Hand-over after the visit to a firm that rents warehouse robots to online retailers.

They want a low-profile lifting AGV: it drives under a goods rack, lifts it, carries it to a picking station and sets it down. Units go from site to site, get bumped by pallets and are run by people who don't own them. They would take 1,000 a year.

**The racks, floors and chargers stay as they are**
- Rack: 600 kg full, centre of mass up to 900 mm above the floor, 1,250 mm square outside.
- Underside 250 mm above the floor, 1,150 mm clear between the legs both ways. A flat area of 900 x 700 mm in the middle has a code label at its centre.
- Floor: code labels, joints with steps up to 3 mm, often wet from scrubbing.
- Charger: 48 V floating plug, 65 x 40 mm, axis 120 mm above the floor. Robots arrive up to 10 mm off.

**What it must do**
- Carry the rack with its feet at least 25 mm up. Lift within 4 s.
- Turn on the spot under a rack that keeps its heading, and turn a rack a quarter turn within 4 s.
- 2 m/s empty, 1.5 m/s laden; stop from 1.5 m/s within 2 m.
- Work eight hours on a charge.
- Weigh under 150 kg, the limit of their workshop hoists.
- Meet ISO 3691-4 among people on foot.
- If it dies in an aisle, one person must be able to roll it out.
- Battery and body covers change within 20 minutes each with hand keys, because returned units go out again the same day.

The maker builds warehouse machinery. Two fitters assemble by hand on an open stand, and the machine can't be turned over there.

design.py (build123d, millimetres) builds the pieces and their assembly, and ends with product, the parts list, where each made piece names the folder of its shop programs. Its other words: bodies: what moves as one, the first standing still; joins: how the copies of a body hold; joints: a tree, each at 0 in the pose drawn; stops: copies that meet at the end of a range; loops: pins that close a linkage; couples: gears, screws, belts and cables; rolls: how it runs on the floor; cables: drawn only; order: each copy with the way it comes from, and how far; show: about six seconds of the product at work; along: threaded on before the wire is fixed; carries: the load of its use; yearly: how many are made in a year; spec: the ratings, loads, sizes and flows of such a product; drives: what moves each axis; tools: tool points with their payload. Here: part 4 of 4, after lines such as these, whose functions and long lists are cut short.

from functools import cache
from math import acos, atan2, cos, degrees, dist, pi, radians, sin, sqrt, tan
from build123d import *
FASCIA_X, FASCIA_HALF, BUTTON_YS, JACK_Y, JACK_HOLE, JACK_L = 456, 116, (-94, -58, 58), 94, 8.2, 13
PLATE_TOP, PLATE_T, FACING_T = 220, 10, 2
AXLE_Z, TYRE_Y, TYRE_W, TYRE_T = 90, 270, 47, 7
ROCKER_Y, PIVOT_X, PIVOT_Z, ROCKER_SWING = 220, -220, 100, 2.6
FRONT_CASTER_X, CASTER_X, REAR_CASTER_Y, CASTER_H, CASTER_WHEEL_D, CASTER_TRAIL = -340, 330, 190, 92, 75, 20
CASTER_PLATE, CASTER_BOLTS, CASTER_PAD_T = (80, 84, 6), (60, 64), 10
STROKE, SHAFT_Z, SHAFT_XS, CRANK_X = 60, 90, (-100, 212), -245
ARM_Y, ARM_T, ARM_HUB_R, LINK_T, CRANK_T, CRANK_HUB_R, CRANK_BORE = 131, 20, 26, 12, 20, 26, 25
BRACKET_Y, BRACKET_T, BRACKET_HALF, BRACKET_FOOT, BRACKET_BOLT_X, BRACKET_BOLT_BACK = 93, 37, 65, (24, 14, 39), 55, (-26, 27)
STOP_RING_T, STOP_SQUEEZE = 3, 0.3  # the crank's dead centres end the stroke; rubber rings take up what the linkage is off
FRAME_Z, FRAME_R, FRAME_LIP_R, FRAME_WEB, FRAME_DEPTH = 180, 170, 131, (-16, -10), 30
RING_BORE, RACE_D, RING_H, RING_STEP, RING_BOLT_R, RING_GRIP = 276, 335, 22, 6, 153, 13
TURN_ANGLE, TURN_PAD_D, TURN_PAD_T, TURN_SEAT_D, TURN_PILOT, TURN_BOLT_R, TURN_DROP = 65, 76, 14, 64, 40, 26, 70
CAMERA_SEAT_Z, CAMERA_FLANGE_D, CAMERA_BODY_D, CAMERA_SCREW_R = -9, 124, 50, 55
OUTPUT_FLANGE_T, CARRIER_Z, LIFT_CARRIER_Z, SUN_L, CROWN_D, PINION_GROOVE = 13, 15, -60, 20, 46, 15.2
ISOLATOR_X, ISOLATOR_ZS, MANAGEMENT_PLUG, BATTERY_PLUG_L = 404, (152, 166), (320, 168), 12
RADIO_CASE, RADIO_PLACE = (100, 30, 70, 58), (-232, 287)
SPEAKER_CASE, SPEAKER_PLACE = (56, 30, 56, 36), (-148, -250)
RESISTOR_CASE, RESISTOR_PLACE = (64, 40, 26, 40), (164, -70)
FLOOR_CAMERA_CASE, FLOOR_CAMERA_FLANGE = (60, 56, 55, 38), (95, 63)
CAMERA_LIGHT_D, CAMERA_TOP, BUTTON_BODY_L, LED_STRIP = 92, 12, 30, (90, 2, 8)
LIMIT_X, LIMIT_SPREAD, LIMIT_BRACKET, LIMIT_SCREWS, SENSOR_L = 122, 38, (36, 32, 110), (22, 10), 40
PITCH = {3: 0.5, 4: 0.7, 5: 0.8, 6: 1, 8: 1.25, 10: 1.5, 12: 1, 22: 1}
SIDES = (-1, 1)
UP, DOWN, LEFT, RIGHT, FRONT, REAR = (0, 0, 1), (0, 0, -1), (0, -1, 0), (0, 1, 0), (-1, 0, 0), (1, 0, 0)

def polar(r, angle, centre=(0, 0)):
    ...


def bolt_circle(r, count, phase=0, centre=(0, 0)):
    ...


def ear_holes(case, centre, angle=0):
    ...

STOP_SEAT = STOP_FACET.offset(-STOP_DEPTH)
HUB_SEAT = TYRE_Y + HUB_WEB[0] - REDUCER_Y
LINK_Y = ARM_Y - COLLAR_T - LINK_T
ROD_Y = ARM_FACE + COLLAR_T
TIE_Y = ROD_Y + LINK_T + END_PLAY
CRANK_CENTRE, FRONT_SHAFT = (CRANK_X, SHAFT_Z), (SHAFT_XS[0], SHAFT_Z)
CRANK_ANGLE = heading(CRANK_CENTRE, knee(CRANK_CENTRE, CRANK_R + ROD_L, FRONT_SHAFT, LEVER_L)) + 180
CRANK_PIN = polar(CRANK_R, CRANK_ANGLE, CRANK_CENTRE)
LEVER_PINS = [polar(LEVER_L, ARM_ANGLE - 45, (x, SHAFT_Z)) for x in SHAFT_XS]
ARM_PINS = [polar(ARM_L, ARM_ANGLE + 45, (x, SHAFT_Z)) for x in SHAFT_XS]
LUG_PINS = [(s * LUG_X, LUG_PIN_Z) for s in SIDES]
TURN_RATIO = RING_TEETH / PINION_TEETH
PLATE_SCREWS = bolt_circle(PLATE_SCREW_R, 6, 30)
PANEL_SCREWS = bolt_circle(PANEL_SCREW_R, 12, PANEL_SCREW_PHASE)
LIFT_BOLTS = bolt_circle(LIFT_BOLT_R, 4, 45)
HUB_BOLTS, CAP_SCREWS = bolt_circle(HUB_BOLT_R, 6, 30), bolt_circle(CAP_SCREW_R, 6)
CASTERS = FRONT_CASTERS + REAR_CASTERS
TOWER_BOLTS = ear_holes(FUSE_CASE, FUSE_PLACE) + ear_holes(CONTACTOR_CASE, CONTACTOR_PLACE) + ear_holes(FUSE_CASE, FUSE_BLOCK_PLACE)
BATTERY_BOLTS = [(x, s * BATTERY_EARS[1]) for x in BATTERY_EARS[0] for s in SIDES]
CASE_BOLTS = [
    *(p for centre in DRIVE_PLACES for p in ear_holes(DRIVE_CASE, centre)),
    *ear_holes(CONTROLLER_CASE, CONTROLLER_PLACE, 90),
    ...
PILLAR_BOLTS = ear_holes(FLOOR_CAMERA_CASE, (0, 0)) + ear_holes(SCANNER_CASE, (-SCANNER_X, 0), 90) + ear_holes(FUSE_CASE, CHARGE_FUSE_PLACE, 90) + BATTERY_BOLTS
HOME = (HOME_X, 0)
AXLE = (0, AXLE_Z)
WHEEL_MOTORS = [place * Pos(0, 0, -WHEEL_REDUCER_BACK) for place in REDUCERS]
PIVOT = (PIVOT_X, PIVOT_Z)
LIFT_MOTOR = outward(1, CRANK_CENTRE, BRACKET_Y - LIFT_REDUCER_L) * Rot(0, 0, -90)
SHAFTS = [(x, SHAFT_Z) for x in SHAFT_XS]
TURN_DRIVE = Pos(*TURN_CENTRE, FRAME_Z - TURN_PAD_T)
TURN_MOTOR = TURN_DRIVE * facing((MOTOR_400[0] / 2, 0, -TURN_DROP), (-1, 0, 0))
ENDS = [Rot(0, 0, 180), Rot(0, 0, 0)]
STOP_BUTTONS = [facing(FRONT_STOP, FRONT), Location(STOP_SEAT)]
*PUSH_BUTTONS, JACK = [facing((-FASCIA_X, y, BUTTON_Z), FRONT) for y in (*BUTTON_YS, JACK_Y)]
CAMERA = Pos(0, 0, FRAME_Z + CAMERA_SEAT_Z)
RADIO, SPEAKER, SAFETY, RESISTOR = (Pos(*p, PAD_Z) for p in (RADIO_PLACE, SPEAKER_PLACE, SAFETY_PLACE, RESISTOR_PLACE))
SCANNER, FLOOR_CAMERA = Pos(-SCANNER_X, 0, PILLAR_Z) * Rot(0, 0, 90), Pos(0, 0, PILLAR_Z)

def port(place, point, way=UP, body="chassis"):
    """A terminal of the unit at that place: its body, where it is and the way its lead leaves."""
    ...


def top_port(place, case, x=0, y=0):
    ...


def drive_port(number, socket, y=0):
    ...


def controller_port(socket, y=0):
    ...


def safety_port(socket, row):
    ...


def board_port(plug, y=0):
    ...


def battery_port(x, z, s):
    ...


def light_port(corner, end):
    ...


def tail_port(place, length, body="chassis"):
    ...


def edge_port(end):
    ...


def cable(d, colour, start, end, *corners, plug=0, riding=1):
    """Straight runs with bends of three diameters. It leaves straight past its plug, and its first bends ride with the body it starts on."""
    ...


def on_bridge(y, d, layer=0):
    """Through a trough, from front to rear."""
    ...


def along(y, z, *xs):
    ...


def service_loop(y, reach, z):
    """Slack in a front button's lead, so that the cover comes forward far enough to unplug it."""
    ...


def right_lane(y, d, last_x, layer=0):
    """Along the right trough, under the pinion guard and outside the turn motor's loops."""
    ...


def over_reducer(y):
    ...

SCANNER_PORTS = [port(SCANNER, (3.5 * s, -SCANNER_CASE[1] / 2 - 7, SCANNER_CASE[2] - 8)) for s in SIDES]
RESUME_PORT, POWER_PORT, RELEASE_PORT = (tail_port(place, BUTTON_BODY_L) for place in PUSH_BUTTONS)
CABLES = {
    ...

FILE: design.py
    "battery bus": cable(4, "violet", controller_port(8), battery_port(MANAGEMENT_PLUG[0] + 3, MANAGEMENT_PLUG[1], 1), (-338, 168, 178), (-276, 247.5, 177), *right_lane(247.5, 4, 308, 1)),
    "front right light": cable(4, "white", light_port(1, -1), board_port("front lights"), (-312, 298, 96), (-300, 270, 150), (-240, 247.5, 160), *right_lane(247.5, 4, 297)),
    "brake release button": cable(4, "grey", RELEASE_PORT, board_port("release"), *service_loop(BUTTON_YS[2], 230, 72), (-350, 160, 142), (-240, 243.5, 160), *right_lane(243.5, 4, 286), (288, 220, 171)),
    "rescue jack": cable(3, "red", tail_port(JACK, JACK_L), port(PUSH_BUTTONS[2], (3, -6, -BUTTON_BODY_L), DOWN), (-414, JACK_Y, 92)),
    "radio": cable(5, "blue", top_port(RADIO, RADIO_CASE), controller_port(7), (-270, 200, 142), (-330, 80, 148)),
    "front left light": cable(4, "white", light_port(1, 1), light_port(0, 1), *((x, s * y, 60) for s in (1, -1) for x, y in ((-420, 170), (-380, 110))[::s])),
    "rear right light": cable(4, "white", board_port("rear lights"), light_port(2, -1), (352, 282, 140), (352, 282, 84)),
    "rear left light": cable(4, "white", light_port(2, 1), light_port(3, 1), *((x, s * y, 64) for s in (1, -1) for x, y in ((442, 205), (454, 100))[::s])),
    "stop request, torque off and wheel speeds": cable(6, "yellow", safety_port(2, 1), drive_port(1, 4), (-226, -218.5, 150), *on_bridge(-218.5, 6), (100, -218.5, 182), (150, -218.5, 182)),
    "drive bus": cable(5, "violet", controller_port(1), drive_port(2, 4, -4), (-320, -190, 160), *along(-240, 160, -270, -232), *on_bridge(-240, 5), (180, -240, 173)),
    "drive link: bus, 24 V and torque off": cable(5, "violet", drive_port(1, 4, -8), drive_port(2, 4, 6), (204, -242, 156)),
    "safety bus": cable(4, "violet", controller_port(0, 5), safety_port(0, 1), (-330, -200, 138)),
    "scanner, protective fields": cable(5, "yellow", SCANNER_PORTS[0], safety_port(1, -1), (-364, -140, 150), (-300, -262, 150)),
    "scanner, warning fields and data": cable(4, "blue", SCANNER_PORTS[1], controller_port(6), (-366, 16, 136)),
    "front stop button": cable(4, "yellow", tail_port(STOP_BUTTONS[0], BUTTON_BODY_L), safety_port(1, 1), (-421, 150, 172), (-392, 150, 172), (-392, -100, 172), (-300, -240, 168), (-272, -262, 156)),
    "front safety edge": cable(4, "yellow", edge_port(ENDS[0]), safety_port(2, -1), (-400, -124, 55), (-306, -124, 55), (-306, -124, 140), (-262, -240, 140), (-241, -266, 138), (-241, -279, 138)),
    "resume button": cable(4, "grey", RESUME_PORT, safety_port(0, -1), *service_loop(BUTTON_YS[0], -230, 72), (-310, -280, 138)),
    "power button": cable(4, "grey", POWER_PORT, controller_port(2, 5), *service_loop(BUTTON_YS[1], -230, 106)),
    "rear stop button": cable(4, "yellow", safety_port(4, -1), tail_port(STOP_BUTTONS[1], BUTTON_BODY_L), (-208, -274, 137), (-226, -229, 141), *on_bridge(-229, 4), (70, -241, 150), (104, -241, 126), (275, -241, 126), (300, -252, 126), (372, -252, 126), (384, -190, 126), (412, -190, 126), (400, -258, 126), (340, -260, 120), (326, -259, 100)),
    "rear safety edge": cable(4, "yellow", safety_port(3, 1), edge_port(ENDS[1]), (-226, -224, 156), *on_bridge(-224, 4), (66, -241, 146), (102, -241, 120), (275, -241, 120), (300, -252, 116), (380, -252, 110), (412, -190, 74), (448, -100, 72), (444, 100, 70)),
    "speaker": cable(4, "grey", top_port(SPEAKER, SPEAKER_CASE), controller_port(0, -5), (-176, -196, 144), (-300, -196, 148)),
    "floor camera": cable(5, "blue", controller_port(4), port(FLOOR_CAMERA, (-FLOOR_CAMERA_CASE[0] / 2 - 4, -16, 48), FRONT), *over_reducer(-10), (-85, -16, 126)),
    "rack camera": cable(5, "blue", port(CAMERA, (8 - CAMERA_BODY_D / 2, 0, -26), FRONT, "lift"), controller_port(5), (-78, 10, 136), (-88, 70, 128), (-128, 70, 126), (-128, 22, 124), *over_reducer(10)[::-1]),
}


def copies(name, *numbers):
    return [f"{name}-{n}" for n in numbers]


def batch(name, count, index=1):
    """The index-th run of count copies."""
    return copies(name, *range((index - 1) * count + 1, index * count + 1))


def each(number, *names):
    return [f"{name}-{number}" for name in names]


def put(names, way=UP, travel=250):
    return {"put": [names] if isinstance(names, str) else names, "from": way, "travel": travel}


def group(name, first, *steps):
    return {"group": name, "steps": [{"put": [first] if isinstance(first, str) else first}, *steps]}


def threads(size, places, z0, z1, male=False):
    return [{"male": male, "d": size, "pitch": PITCH[size], "from": [*p, z0], "to": [*p, z1]} for p in places]


def unit(name, finish, grams, **more):
    return {"bought": name, "finish": finish, "grams": grams, **more}


def hinge(name, on, at, axis=(0, 1, 0), **more):
    return {"name": name, "type": "hinge", "on": on, "moves": name, "at": at, "axis": axis, **more}


def at_y(point, y):
    return [point[0], y, point[1]]


def gearmotor_case(drive, number=1):
    return each(number, *(f"{drive} {part}" for part in ("reducer", "stator", "brake", "encoder")))


def gearmotor(drive, number=1):
    return gearmotor_case(drive, number) + each(number, f"{drive} rotor", f"{drive} output")

ORANGE, BLACK = "#f2641e plastic", "#17181c plastic"
# The A356 castings are heat treated to T6 before machining, the 42CrMo4 is bought quenched and tempered, and the ductile iron is GJS-500-7
MADE = {
    "Chassis": ("aluminium A356", "aluminium"),
    "Rocker": ("ductile iron", "black paint"),
    "Rocker pin": ("alloy steel 42CrMo4", "blackened steel"),
    "Wheel hub": ("cast iron", "blackened steel"),
    "Tyre": ("TPU", "black rubber"),  # polyurethane of 92 Shore A, bonded to the primed hub as it is moulded
    "Hub cap": ("ABS", BLACK),
    "Lift bracket": ("ductile iron", "dark grey paint"),
    "Crank": ("alloy steel 42CrMo4", "blackened steel"),
    "Connecting rod": ("structural steel S355", "zinc steel"),
    "Cross shaft": ("alloy steel 42CrMo4", "blackened steel"),
    "Bearing block": ("aluminium 6061-T6", "aluminium"),
    "Shaft sleeve": ("aluminium 6061-T6", "aluminium"),
    "Lift arm": ("alloy steel 42CrMo4", "zinc steel"),
    "Link pin": ("alloy steel 42CrMo4", "blackened steel"),
    "Lever pin": ("alloy steel 42CrMo4", "blackened steel"),
    "Frame pin": ("alloy steel 42CrMo4", "blackened steel"),
    "Rod spacer": ("brass C360", "brass"),
    "Tie rod": ("structural steel S355", "zinc steel"),
    "Lift link": ("structural steel S355", "zinc steel"),
    "Guide post": ("hardened shaft steel", "steel"),
    "Post cap": ("free-cutting steel 11SMnPb30", "zinc steel"),
    "Lift frame": ("aluminium A356", "aluminium"),
    "Pinion": ("case-hardening steel 16MnCr5", "blackened steel"),
    "Centre panel": ("aluminium 5052-H32", "#45474f paint"),
    "Lift plate": ("aluminium 6061-T6", "black paint"),
    "Plate facing": ("rubber NBR", "#33353c rubber"),
    "Sensor bracket": ("galvanised steel DX51D", "zinc steel"),
    "Pinion guard": ("galvanised steel DX51D", "zinc steel"),
    "Gear shroud": ("ABS", BLACK),
    "Wheel guard": ("aluminium 5052-H32", "black paint"),
    "Cable rail": ("galvanised steel DX51D", "zinc steel"),
    "Board tray": ("galvanised steel DX51D", "zinc steel"),
    "Cable bridge": ("galvanised steel DX51D", "zinc steel"),
    "Power board": ("FR4", "green plastic"),
    "Socket housing": ("PA6-GF30 V0", BLACK),
    "Contact pin": ("brass C360", "silver"),
    "Pilot pin": ("brass C360", "silver"),
    "Wheel arch": ("ABS", BLACK),
    "Skirt": ("ABS", BLACK),
    "Light lens": ("PC", "#2626e6 plastic"),
    "Front cover": ("ABS", ORANGE),
    "Rear cover": ("ABS", ORANGE),
    "Shoulder insert": ("ABS", BLACK),
}
FINE_THREADS = {"Lift frame": {"threads": threads(12, [HOME], 0, -TURN_PAD_T)}}
# Screws and set screws go in with medium threadlocker, which is not listed as a join
STANDARD = {
    "Caster screw": "ISO4762 M8x16",
    "Wheel reducer screw": "ISO4762 M6x25",
    "Wheel screw": "ISO4762 M8x20",
    "Lift bracket screw": "ISO10642 M8x30",
    "Lift reducer screw": "ISO4762 M8x45",
    "Crank set screw": "ISO4026 M6x8",
    "Pivot set screw": "ISO4026 M6x12",
    "Block screw": "ISO4762 M10x25",
    "Post screw": "ISO10642 M5x16",
    "Slewing ring screw": "ISO4762 M8x30",
    "Turn reducer screw": "ISO7380 M5x25",
    "Camera screw": "ISO4762 M4x10",
    "Sensor nut": "ISO4035 M12x1",
    "Standoff": "STANDOFF M3x12",
    "Board screw": "ISO4762 M3x8",
    "Case screw": "ISO4762 M5x12",
    "Sensor bracket screw": "ISO4762 M5x12",
    "Tray screw": "ISO4762 M5x12",
    "Contact nut": "ISO4035 M6",
    "Socket screw": "ISO4762 M5x16",
    "Skirt screw": "ISO7380 M4x12",
    "Frame set screw": "ISO4026 M6x12",
    "Shroud screw": "ISO7380 M4x12",
    "Wheel guard screw": "ISO4762 M5x12",
    "Rail screw": "ISO4762 M5x12",
    "Bridge rivet": "RIVET 4x4",
    "Rescue jack": "JACK 5.5x2.1",
}
WHEEL_GEARMOTOR = "planetary reducer 15:1 with sealed wheel bearings, servo motor 48 V 750 W, 24 V brake and 2500-line encoder"
LIFT_GEARMOTOR = "planetary reducer 150:1 with servo motor 48 V 750 W, 24 V brake and absolute encoder"
TURN_GEARMOTOR = "right-angle planetary reducer 20:1, 60 N m peak, taper roller output for 2.5 kN radial, with servo motor 48 V 400 W, 24 V brake and absolute encoder"
SLEWING_RING = "sealed four-point slewing bearing 335, external gear module 2.5 x 162"
CASTER = "twin-wheel swivel castor 75 mm, 250 kg"
BALL_BEARING = "ball bearing 6206-2RS 30x62x16"
DOUBLE_BEARING = "double-row angular contact ball bearing 3208-2RS 40x80x30.2"
CENTRE = [(0, 0)]
PIN_CLIP = unit("circlip DIN 471 20x1.2", "blackened steel", 1.3, material="spring steel", flexible=True)
LINK_BUSH = unit("PTFE-lined wrapped bush 20x23x12", "bronze", 9)
SENSOR_THREAD = threads(12, CENTRE, 0, -SENSOR_L, True)
BOUGHT = {
    "Hub cap screw": {"bought": "ISO4762 M4x10", "finish": "blackened steel"},
    "Cover screw": {"bought": "ISO7380 M4x16", "finish": "zinc steel"},
    "Panel screw": {"bought": "ISO7380 M4x8", "finish": "blackened steel"},
    "Plate screw": {"bought": "ISO7380 M8x20", "finish": "blackened steel"},
    "Rocker buffer": unit("rubber buffer 20x8 with M6 stud", "black rubber", 10, threads=threads(6, CENTRE, 0, -10, True)),
    "Rocker bush": unit("PTFE-lined wrapped bush 20x23x20", "bronze", 15),
    "Guide bush": unit("PTFE-lined wrapped bush 25x28x40", "bronze", 37),
    **dict.fromkeys(("Rod bush", "Tie bush", "Link bush"), LINK_BUSH),
    **dict.fromkeys(("Link circlip", "Lever circlip"), PIN_CLIP),
    "Shaft circlip": unit("circlip DIN 471 30x1.5", "blackened steel", 3.3, material="spring steel", flexible=True),
    "Pinion circlip": unit("circlip DIN 471 16x1", "blackened steel", 0.7, material="spring steel", flexible=True),
    "Arm key": unit("parallel key DIN 6885 B 8x7x20", "steel", 9, material="steel C45"),
    "Dowel": unit("hardened pull dowel ISO 8735 10x20", "steel", 10, material="bearing steel 100Cr6"),
    "Diamond dowel": unit("hardened and ground diamond dowel 10x20, shank m6, lands f7", "steel", 9, material="bearing steel 100Cr6"),
    "Grommet": unit("split rubber grommet 7x12x2", "black rubber", 1.4, material="rubber NBR"),
    "Stop ring": unit("rubber washer 25.5x33x3", "black rubber", 1.4, material="rubber NBR"),
    "Ring terminal": unit("crimp ring terminal M6", "silver", 3, material="copper"),
    "Crank bearing outer ring": unit(DOUBLE_BEARING, "steel", 390),
    "Crank bearing inner ring": unit(DOUBLE_BEARING, "steel", 190),
    "Bearing outer ring": unit(BALL_BEARING, "steel", 135),
    "Bearing inner ring": unit(BALL_BEARING, "steel", 65),
    "Caster plate": unit(CASTER, "zinc steel", 380),
    "Caster fork": unit(CASTER, "zinc steel", 420),
    "Caster wheel": unit(CASTER, "dark grey plastic", 700),
    "Wheel reducer": unit(WHEEL_GEARMOTOR, "blackened steel", 3000),
    "Wheel output": unit(WHEEL_GEARMOTOR, "steel", 1700, threads=threads(8, HUB_BOLTS, HUB_SEAT, HUB_SEAT - OUTPUT_FLANGE_T)),
    "Lift reducer": unit(LIFT_GEARMOTOR, "steel", 6800, threads=threads(8, LIFT_BOLTS, 0, -18)),
    "Lift output": unit(LIFT_GEARMOTOR, "steel", 900),
    "Turn reducer": unit(TURN_GEARMOTOR, "aluminium", 1500, threads=threads(5, bolt_circle(TURN_BOLT_R, 4, 45), 0, -14)),
    "Turn output": unit(TURN_GEARMOTOR, "steel", 220),
    **{
        f"{drive} {part}": unit(name, finish, round(grams * share))
        for drive, name, share in (("Wheel", WHEEL_GEARMOTOR, 1), ("Lift", LIFT_GEARMOTOR, 1), ("Turn", TURN_GEARMOTOR, 0.5))
        for part, finish, grams in (("stator", "black paint", 1800), ("rotor", "steel", 900), ("brake", "aluminium", 650), ("encoder", "black plastic", 100))
    },
    "Slewing inner ring": unit(SLEWING_RING, "steel", 4700, threads=threads(4, PANEL_SCREWS, RING_H, RING_H - 10)),
    "Slewing gear ring": unit(SLEWING_RING, "steel", 6500, threads=threads(8, PLATE_SCREWS, RING_STEP + RING_H, RING_STEP + RING_H - 18)),
    "Rack camera": unit("upward code camera 12 V 4 W with ring light", "black plastic", 260),
    "Ring light": unit("upward code camera 12 V 4 W with ring light", "white plastic", 25),
    "Floor camera": unit("downward code camera 12 V 4 W with ring light", "black plastic", 220),
    "Laser scanner": unit("safety laser scanner 24 V 4 W, 270 degrees", "black plastic", 250),
    "Limit sensor": unit("inductive sensor M12x1, 24 V, 8 mm range, non-flush", "steel", 30, threads=SENSOR_THREAD),
    "Home sensor": unit("inductive sensor M12x1, 24 V, 4 mm range, flush", "steel", 30, threads=SENSOR_THREAD),
    "Battery": unit("LiFePO4 battery pack 48 V 24 Ah with BMS protection and thermistor", "#2c4a78 paint", 12000),
    "Servo drive": unit("dual-axis servo driver 48 V, 2 x 20 A rated, 60 A peak, with STO, brake outputs, brake chopper and separate 24 V logic and brake supply", "aluminium", 700),
    "Main controller": unit("vehicle controller 24 V 20 W with inertial sensor", "dark grey paint", 900),
    "Safety controller": unit("two-channel safety controller 24 V 3 W with encoder inputs and bus", "yellow plastic", 250),
    "Radio": unit("wireless client 12 V 4 W with two antennas", "dark grey plastic", 260),
    "Speaker": unit("speaker 8 ohm 3 W", "black plastic", 90),
    "Contactor": unit("DC contactor 48 V 100 A, coil 24 V, with mirror contact", "black plastic", 300),
    "Main fuse": unit("fuse 100 A 58 V in covered holder", "red plastic", 70),
    "Charge fuse": unit("fuse 40 A 58 V in covered holder", "red plastic", 70),
    "Control fuses": unit("two blade fuses 5 A 58 V in covered holder with a feed stud each", "black plastic", 45),
    "Brake resistor": unit("aluminium-housed brake resistor 2 ohm, 2 kJ pulse", "aluminium", 150),
    "Safety edge": unit("foam safety edge switch 24 V, 780 long, formed to contour, self-adhesive", "black rubber", 150),
    "LED strip": unit("LED strip 12 V 1 W, self-adhesive", "white plastic", 3),
    "Stop button": unit("emergency stop switch 22 mm, 2 NC, 24 V", "red plastic", 35, threads=threads(22, CENTRE, 0, -BUTTON_BODY_L, True)),
    "Push button": unit("push switch 22 mm, 24 V", "steel", 30, threads=threads(22, CENTRE, 0, -BUTTON_BODY_L, True)),
    "Button nut": unit("panel nut M22x1", "steel", 5, threads=threads(22, CENTRE, 0, 4)),
    "Jack nut": unit("panel nut M8x1", "steel", 1, threads=[{**threads(8, CENTRE, 0, 2.5)[0], "pitch": 1}]),
}

HANDS = ((1, -1, "left"), (2, 1, "right"))
SHAFT_NAMES = ((1, "front"), (2, "rear"))
QUARTERS = [(2 * (i - 1) + n, i, s, f"{end} {hand}") for i, end in SHAFT_NAMES for n, s, hand in HANDS]

BODIES = {
    "chassis": ["Chassis-1"],
    "lift crank": each(1, "Lift output", "Crank", "Crank set screw", "Crank bearing inner ring") + each(5, "Link pin", "Link circlip"),
    "lift rotor": ["Lift rotor-1"],
    "connecting rod": ["Connecting rod-1", *batch("Rod bush", 2)],
    "lift": [
        *each(1, "Lift frame", "Slewing inner ring", "Rack camera", "Ring light", "Centre panel", "Pinion guard", "Gear shroud", "Home sensor"), "Sensor nut-5", *gearmotor_case("Turn"),
        *batch("Guide bush", 2), *batch("Frame pin", 4), *batch("Frame set screw", 4), *batch("Shroud screw", 4),
        *batch("Slewing ring screw", 12), *batch("Turn reducer screw", 4), *batch("Camera screw", 3), *batch("Panel screw", 12),
    ],
    "turntable": each(1, "Slewing gear ring", "Lift plate", "Plate facing") + batch("Plate screw", 6),
    "turn pinion": each(1, "Turn output", "Pinion", "Pinion circlip"),
    "turn rotor": ["Turn rotor-1"],
}
JOINS = [["Plate facing-1", "Lift plate-1", "glue"], ["Link pin-5", "Crank-1", "press"]]
JOINS += [["Crank bearing outer ring-1", "Lift bracket-1", "press"], ["Crank bearing inner ring-1", "Crank-1", "press"]]
JOINS += [[bush, "Connecting rod-1", "press"] for bush in batch("Rod bush", 2)]
JOINS += [[standoff, "Board tray-1", "press"] for standoff in batch("Standoff", 4)]
JOINS += [[dowel, "Chassis-1", "press"] for dowel in batch("Dowel", 3) + batch("Diamond dowel", 3)]
JOINTS = [
    hinge("lift crank", "chassis", at_y(CRANK_CENTRE, BRACKET_Y), range=[0, 180]),
    hinge("lift rotor", "chassis", LIFT_MOTOR.position),
    hinge("connecting rod", "lift crank", at_y(CRANK_PIN, ROD_Y + LINK_T / 2)),
    {"name": "lift", "type": "slide", "on": "chassis", "moves": "lift", "at": [0, 0, FRAME_Z], "axis": UP, "range": [0, STROKE + STOP_SQUEEZE]},
    hinge("turntable", "lift", [0, 0, FRAME_Z + RING_H / 2], UP),
    hinge("turn pinion", "lift", TURN_DRIVE.position, UP),
    hinge("turn rotor", "lift", TURN_MOTOR.position, REAR),
]
LOOPS = [{"between": ["connecting rod", "front shaft"], "at": at_y(LEVER_PINS[0], ROD_Y + LINK_T / 2), "axis": RIGHT}]
COUPLES = [
    {"follows": "lift rotor", "drive": "lift crank", "ratio": 150, "between": ["Lift rotor-1", "Lift output-1"], "unit": True},
    {"follows": "turn pinion", "drive": "turntable", "ratio": -TURN_RATIO, "between": ["Pinion-1", "Slewing gear ring-1"]},
    {"follows": "turn rotor", "drive": "turn pinion", "ratio": 20, "between": ["Turn rotor-1", "Turn output-1"], "unit": True},
]
STOPS = [{"joint": "lift", "at": at, "between": ["Lift frame-1", ring]} for at, ring in zip((0, STROKE + STOP_SQUEEZE), copies("Stop ring", 1, 3))]

for n, s, hand in HANDS:
    BODIES[f"{hand} rocker"] = [*each(n, "Rocker", "Caster plate"), *gearmotor_case("Wheel", n), *batch("Rocker bush", 2, n), *batch("Caster screw", 4, n), *batch("Wheel reducer screw", 6, n)]
    BODIES[f"{hand} wheel"] = each(n, "Wheel output", "Wheel hub", "Tyre", "Hub cap") + batch("Wheel screw", 6, n) + batch("Hub cap screw", 6, n)
    BODIES[f"{hand} rotor"] = each(n, "Wheel rotor")
    BODIES[f"{hand} tie rod"] = each(n, "Tie rod") + batch("Tie bush", 2, n)
    JOINTS += [
        hinge(f"{hand} rocker", "chassis", at_y(PIVOT, s * ROCKER_Y), range=[-ROCKER_SWING, ROCKER_SWING], holds_by="load"),  # unsprung: the floor sets it
        hinge(f"{hand} wheel", f"{hand} rocker", at_y(AXLE, s * (TYRE_Y + TYRE_W / 2))),
        hinge(f"{hand} rotor", f"{hand} rocker", WHEEL_MOTORS[n - 1].position),
        hinge(f"{hand} tie rod", "front shaft", at_y(LEVER_PINS[0], s * (TIE_Y + LINK_T / 2))),
    ]
    LOOPS.append({"between": [f"{hand} tie rod", "rear shaft"], "at": at_y(LEVER_PINS[1], s * (TIE_Y + LINK_T / 2)), "axis": RIGHT})
    COUPLES.append({"follows": f"{hand} rotor", "drive": f"{hand} wheel", "ratio": 15, "between": each(n, "Wheel rotor", "Wheel output"), "unit": True})
    STOPS += [{"joint": f"{hand} rocker", "at": e * ROCKER_SWING, "between": [f"Rocker-{n}", stop]} for e, stop in zip(SIDES, batch("Rocker buffer", 2, n))]
    JOINS += [[bush, f"Rocker-{n}", "press"] for bush in batch("Rocker bush", 2, n)]
    JOINS += [[bush, f"Tie rod-{n}", "press"] for bush in batch("Tie bush", 2, n)]
    JOINS += [
        [*each(n, "Tyre", "Wheel hub"), "overmould"],
        [f"Guide post-{n}", "Chassis-1", "press"],
        [f"Stop ring-{n + 2}", f"Post cap-{n}", "glue"],
        [f"Guide bush-{n}", "Lift frame-1", "press"],
    ]

for i, end in SHAFT_NAMES:
    on_shaft = ("Bearing inner ring", "Shaft sleeve", "Lift arm", "Arm key", "Shaft circlip", "Link pin", "Link circlip", "Lever pin", "Lever circlip")
    BODIES[f"{end} shaft"] = [f"Cross shaft-{i}", *(copy for name in on_shaft for copy in batch(name, 2, i)), *copies("Rod spacer", *((1,), (2, 3))[i - 1])]
    JOINTS.insert(0, hinge(f"{end} shaft", "chassis", at_y(SHAFTS[i - 1], 0)))
    JOINS += [[*each(i, "Safety edge", "Skirt"), "glue"], [f"Shoulder insert-{i}", f"{end.title()} cover-1", "glue"]]

for k, i, s, corner in QUARTERS:
    end, hand = corner.split()
    x, y = CASTERS[k - 1]
    BODIES[f"{corner} link"] = each(k, "Lift link") + batch("Link bush", 2, k)
    BODIES[f"{corner} swivel"] = each(k, "Caster fork")
    BODIES[f"{corner} caster"] = each(k, "Caster wheel")
    JOINTS += [
        hinge(f"{corner} link", f"{end} shaft", at_y(ARM_PINS[i - 1], s * (LINK_Y + LINK_T / 2))),
        hinge(f"{corner} swivel", f"{hand} rocker" if end == "front" else "chassis", [x, y, CASTER_H - CASTER_PLATE[2]], UP),
        hinge(f"{corner} caster", f"{corner} swivel", [x + CASTER_TRAIL, y, CASTER_WHEEL_D / 2]),
    ]
    LOOPS.append({"between": [f"{corner} link", "lift"], "at": at_y(LUG_PINS[i - 1], s * (LINK_Y + LINK_T / 2)), "axis": RIGHT})
    JOINS += [[bush, f"Lift link-{k}", "press"] for bush in batch("Link bush", 2, k)]
    JOINS += [
        [*each(k, "Link pin", "Lift arm"), "press"],
        [*each(k, "Lever pin", "Lift arm"), "press"],
        [*each(k, "Bearing outer ring", "Bearing block"), "press"],
        [f"Bearing inner ring-{k}", f"Cross shaft-{i}", "press"],
        [f"Light lens-{k}", f"Skirt-{i}", "glue"],
        [*each(k, "LED strip", "Light lens"), "glue"],
    ]


def caster_parts(k):
    return each(k, "Caster plate", "Caster fork", "Caster wheel")


def drive_unit_steps(n, s, hand):
    out, inward = (0, s, 0), (0, -s, 0)
    return [
        group(
            f"{hand} rocker", f"Rocker-{n}",
            put(f"Rocker bush-{2 * n - 1}", inward, 40), put(f"Rocker bush-{2 * n}", out, 40),
            put(caster_parts(n), DOWN, 100), put(batch("Caster screw", 4, n), DOWN, 110),
        ),
        put(f"@{hand} rocker"), put(f"Rocker pin-{n}", out, 170), put(f"Pivot set screw-{n}"),
        put(gearmotor("Wheel", n), out, 290), put(batch("Wheel reducer screw", 6, n), out, 120),
        group(f"{hand} wheel", f"Wheel hub-{n}", put(f"Tyre-{n}", out, 60)),
        put(f"@{hand} wheel", out, 60), put(batch("Wheel screw", 6, n), out, 60),
        put(f"Hub cap-{n}", out, 40), put(batch("Hub cap screw", 6, n), out, 40),
        group(f"{hand} guard", f"Wheel guard-{n}", put(f"Cable bridge-{n}", inward, 30), put(batch("Bridge rivet", 2, n), out, 30)),
        put(f"@{hand} guard"), put(batch("Wheel guard screw", 4, n)),
    ]


def cross_shaft_steps(i, end):
    """Each shaft is built on the bench with its blocks, arms and links."""
    benches, steps = [], []
    for k, _, s, corner in QUARTERS[2 * i - 2:2 * i]:
        out, inward = (0, s, 0), (0, -s, 0)
        benches += [
            group(f"{corner} block", f"Bearing block-{k}", put(each(k, "Bearing outer ring", "Bearing inner ring"), inward, 30)),
            group(f"{corner} bushed link", f"Lift link-{k}", put(batch("Link bush", 2, k), out, 30)),
            group(
                f"{corner} arm", f"Lift arm-{k}", put(f"Link pin-{k}", inward, 30), put(f"Lever pin-{k}", out, 30),
                put(f"@{corner} bushed link", inward, 30), put(f"Link circlip-{k}", inward, 30),
            ),
        ]
        steps += [put(name, out, 80) for name in (f"@{corner} block", f"Shaft sleeve-{k}", f"Arm key-{k}", f"@{corner} arm", f"Shaft circlip-{k}")]
    return [*benches, group(f"{end} cross shaft", f"Cross shaft-{i}", *steps)]


def case_screws(places):
    return copies("Case screw", *((TOWER_BOLTS + CASE_BOLTS + PILLAR_BOLTS).index(p) + 1 for p in places))


INNER_BOLTS = ear_holes(FLOOR_CAMERA_CASE, (0, 0)) + ear_holes(RESISTOR_CASE, RESISTOR_PLACE) + ear_holes(SPEAKER_CASE, SPEAKER_PLACE)
OUTER_BOLTS = [p for p in TOWER_BOLTS + CASE_BOLTS + PILLAR_BOLTS if p not in INNER_BOLTS + BATTERY_BOLTS]
# The chassis stays upright on an open stand; what is screwed from below is held by dowels meanwhile.
ORDER = [
    {"put": ["Chassis-1"]},
    put(batch("Guide post", 2) + batch("Dowel", 3) + batch("Diamond dowel", 3)),
    put(batch("Stop ring", 2)),
    *(step for k in (3, 4) for step in (put(caster_parts(k), DOWN, 110), put(batch("Caster screw", 4, k), DOWN, 110))),
    put(each(1, "Floor camera", "Brake resistor", "Speaker")),
    put(case_screws(INNER_BOLTS)),
    put("Sensor bracket-1"),
    put(batch("Sensor bracket screw", 2)),
    put(batch("Limit sensor", 2), REAR, 50),
    put(batch("Sensor nut", 2), FRONT, 40),
    put(batch("Sensor nut", 2, 2), REAR, 50),
    *(step for shaft in SHAFT_NAMES for step in cross_shaft_steps(*shaft)),
    group("pinned crank", "Crank-1", put("Link pin-5", RIGHT, 40)),
    group(
        "lift drive", "Lift bracket-1",
        put(each(1, "Crank bearing outer ring", "Crank bearing inner ring"), LEFT, 90), put("@pinned crank", RIGHT, 50),
        put(gearmotor("Lift"), LEFT, 120), put(batch("Lift reducer screw", 4), RIGHT, 90), put("Crank set screw-1", at_y(polar(1, CRANK_ANGLE - 180), 0), 60),
    ),
    group("rod", "Connecting rod-1", put(batch("Rod bush", 2), RIGHT, 30)),
    # The rod couples the drive to the front shaft on the bench; a hoist sets both down on their dowels.
    group("coupled drive", "@front cross shaft", put("@rod", RIGHT, 40), put("@lift drive", LEFT, 40), put("Link circlip-5", RIGHT, 30)),
    put("@coupled drive"),
    put("@rear cross shaft"),
    put(batch("Lift bracket screw", 4) + batch("Block screw", 8), DOWN, 60),
    put("Cable rail-1"),
    put(batch("Rail screw", 2)),
    # With the tie rods on, the braked crank holds the whole linkage at the bottom of its stroke.
    put(copies("Rod spacer", 1, 2), LEFT),
    put("Rod spacer-3", RIGHT),
    *(
        step
        for n, s, hand in HANDS
        for step in (
            group(f"{hand} tie", f"Tie rod-{n}", put(batch("Tie bush", 2, n), RIGHT, 30)),
            put(f"@{hand} tie", (0, s, 0)), put(copies("Lever circlip", n, n + 2), (0, s, 0)),
        )
    ),
    put(batch("Rocker buffer", 4)),
    *(step for hand in HANDS for step in drive_unit_steps(*hand)),
    group(
        "frame", "Lift frame-1", put(batch("Guide bush", 2), DOWN, 60), put("Home sensor-1", UP, 60), put("Sensor nut-5", DOWN, 90),
        put(gearmotor("Turn"), DOWN), put("Pinion guard-1", UP, 50), put(batch("Turn reducer screw", 4), UP, 50),
    ),
    put("@frame"),
    put(copies("Frame pin", 2, 4), LEFT, 480),
    put(copies("Frame pin", 1, 3), LEFT, 280),
    put(batch("Frame set screw", 4)),
    put(batch("Stop ring", 2, 2)),
    put(batch("Post cap", 2)),
    put(batch("Post screw", 2)),
    put(batch("Servo drive", 2) + each(1, "Main controller", "Safety controller", "Radio", "Laser scanner", "Contactor", "Main fuse", "Charge fuse", "Control fuses")),
    put(case_screws(OUTER_BOLTS)),
    put("Gear shroud-1"),
    put(batch("Shroud screw", 4)),
    put(each(1, "Slewing inner ring", "Slewing gear ring")),
    put(batch("Slewing ring screw", 12)),
    put("Pinion-1"),
    put("Pinion circlip-1"),
    put(each(1, "Rack camera", "Ring light")),
    put(batch("Camera screw", 3)),
    put("Centre panel-1"),
    put(batch("Panel screw", 12)),
    group("tray", "Board tray-1", put(batch("Standoff", 4), DOWN, 30), put(batch("Grommet", 2), UP, 30)),
    put("@tray"),
    put(batch("Tray screw", 2)),
    put("Power board-1"),
    put(batch("Board screw", 4)),
    group(
        "socket", "Socket housing-1", put(batch("Contact pin", 2) + ["Pilot pin-1"], REAR, 60),
        put(batch("Contact nut", 3), FRONT, 30), put(batch("Ring terminal", 3), FRONT, 30), put(batch("Contact nut", 3, 2), FRONT, 30),
    ),
    put("@socket", REAR, 80),
    put(batch("Socket screw", 2), REAR, 80),
    put("Battery-1"),
    put(case_screws(BATTERY_BOLTS)),
    *(put(f"Wheel arch-{n}", (0, s, 0), 40) for n, s, _ in HANDS),
    *(
        step
        for (i, end), way in zip(SHAFT_NAMES, (FRONT, REAR))
        for step in (
            group(f"{end} skirt", f"Skirt-{i}", put(batch("Light lens", 2, i), UP, 30), put(batch("LED strip", 2, i), UP, 30), put(f"Safety edge-{i}", way, 40)),
            {"put": [f"@{end} skirt"], "path": [[30 * way[0], 0, 0], [0, 0, 220]]},
            put(batch("Skirt screw", 6, i)),
        )
    ),
    group(
        "front cover", "Front cover-1", put("Shoulder insert-1", UP, 20),
        put(["Stop button-1", "Rescue jack-1", *batch("Push button", 3)], FRONT, 60), put(copies("Button nut", 1, 3, 4, 5) + ["Jack nut-1"], REAR, 480),
    ),
    put("@front cover", FRONT, 500),
    group(
        "rear cover", "Rear cover-1", put("Shoulder insert-2", UP, 20),
        put("Stop button-2", STOP_SEAT.z_dir, 60), put("Button nut-2", -STOP_SEAT.z_dir, 560),
    ),
    put("@rear cover", REAR, 500),
    put(copies("Cover screw", 1, 2, 5, 6), LEFT, 40),
    put(copies("Cover screw", 3, 4, 7, 8), RIGHT, 40),
    group("plate", "Lift plate-1", put("Plate facing-1", UP, 20)),
    put("@plate", UP, 60),
    put(batch("Plate screw", 6), UP, 60),
]

product = {
    "name": "Low-profile lifting warehouse AGV",
    "yearly": 1000,
    "pieces": {
        **{name: {"folder": name.lower().replace(" ", "_"), "material": material, "finish": finish, **FINE_THREADS.get(name, {})} for name, (material, finish) in MADE.items()},
        **{name: {"bought": size} for name, size in STANDARD.items()},
        **BOUGHT,
    },
    "bodies": BODIES,
    "joins": JOINS,
    "joints": JOINTS,
    "loops": LOOPS,
    "couples": COUPLES,
    "stops": STOPS,
    "rolls": {
        "along": FRONT,
        "wheels": [[f"{hand} wheel", f"Tyre-{n}"] for n, _, hand in HANDS] + [[f"{corner} caster", f"Caster wheel-{k}"] for k, _, _, corner in QUARTERS],
    },
    # Wheels: 2.4 N m x 15 x 0.92; unladen the motors reach 3180 rpm, which is 2 m/s. Turntable: 1.27 N m x 120 x 0.86.
    # Lift: 2.4 N m x 150, held to the reducer's rating, and its peak by the drive's current limit to what the linkage bears.
    "drives": [
        *({"joint": f"{hand} wheel", "by": each(n, "Wheel stator", "Wheel rotor"), "rated": 33, "peak": 99, "speed": 1272, "brake": True} for n, _, hand in HANDS),
        {"joint": "lift crank", "by": ["Lift stator-1", "Lift rotor-1"], "rated": 260, "peak": 300, "speed": 120, "brake": True},
        {"joint": "turntable", "by": ["Turn stator-1", "Turn rotor-1"], "rated": 130, "peak": 350, "speed": 90, "brake": True},
    ],
    "tools": [{"on": "Lift plate-1", "at": [0, 0, PLATE_TOP], "payload_kg": 600}],
    "carries": [{"on": ["Plate facing-1"], "newtons": 5900}],
    # Rails: 48 V from the battery through its isolating plug, the 100 A fuse and the contactor to both servo drives, 40 A rated and 100 A peak,
    #   on 16 mm2. Thinner wires begin behind their own fuses. Above 60 V the chopper of drive 1 burns what the battery doesn't take in the brake resistor.
    #   48 V, 30 A from the charging contacts through a 40 A fuse to the battery, whose management board closes them once the pilot contact is made.
    #   48 V, 3.5 A through one 5 A control fuse, ahead of the contactor, to the power board, which precharges the drives through the second and makes:
    #   24 V, 3 A for both controllers, scanner, sensors, relays and contactor coil (1.5 A used); 12 V, 2 A for cameras, radio and lights (1.4 A);
    #   24 V, 3 A for the drives' logic, the encoders and the four brakes (2.1 A), so that these keep their count and work through every stop.
    # Servo drive 1 runs the wheels, drive 2 lift and turntable. Each motor cable holds three phases and the pair from the drive's
    #   brake output; each encoder has its own cable to the same drive. Home and limit sensors reach the main controller through the board.
    # The scanner's warning fields go to the main controller, which slows down. Its protective fields, the stop buttons, the safety edges and the
    #   resume button go to the safety controller. This gets both wheels' speeds from drive 1 and the lift's state from the board, picks the field
    #   by them, and holds the robot to 70 mm/s wherever only an edge guards it, as in docking: it then stops within 4.5 mm. To stop, it has the drives
    #   ramp down (SS1), takes off their torque, and drops the board's two force-guided relays, which feed the coils of contactor and precharge
    #   relay; relays and contactor report back to it. There is no fan.
    # While it is held, the brake release button feeds the wheel brakes past all controllers, from the board or from 24 V at the rescue jack.
    #   A dead robot is hoisted by eyebolts in place of the plate's screws.
    # The power button's pair runs on through the main controller and the battery bus, and wakes the management board.
    # The harness is tied to the bridges, the rail and adhesive mounts, and its leads end in plugs and lugs; most of these are not drawn
    "cables": list(CABLES.values()),
    "order": ORDER,
    "show": [
        {"move": {"roll": 500}, "seconds": 1.5},
        {"move": {"lift crank": 180}, "seconds": 2},
        {"move": {"turntable": 180}, "seconds": 2.5},
        {"move": {"roll": 0}, "seconds": 1.5},
        {"move": {"lift crank": 0}, "seconds": 2},
    ],
    "spec": {"size": [950, 650, PLATE_TOP], "grams": 140000, "volts": 48, "run_hours": 8},
}
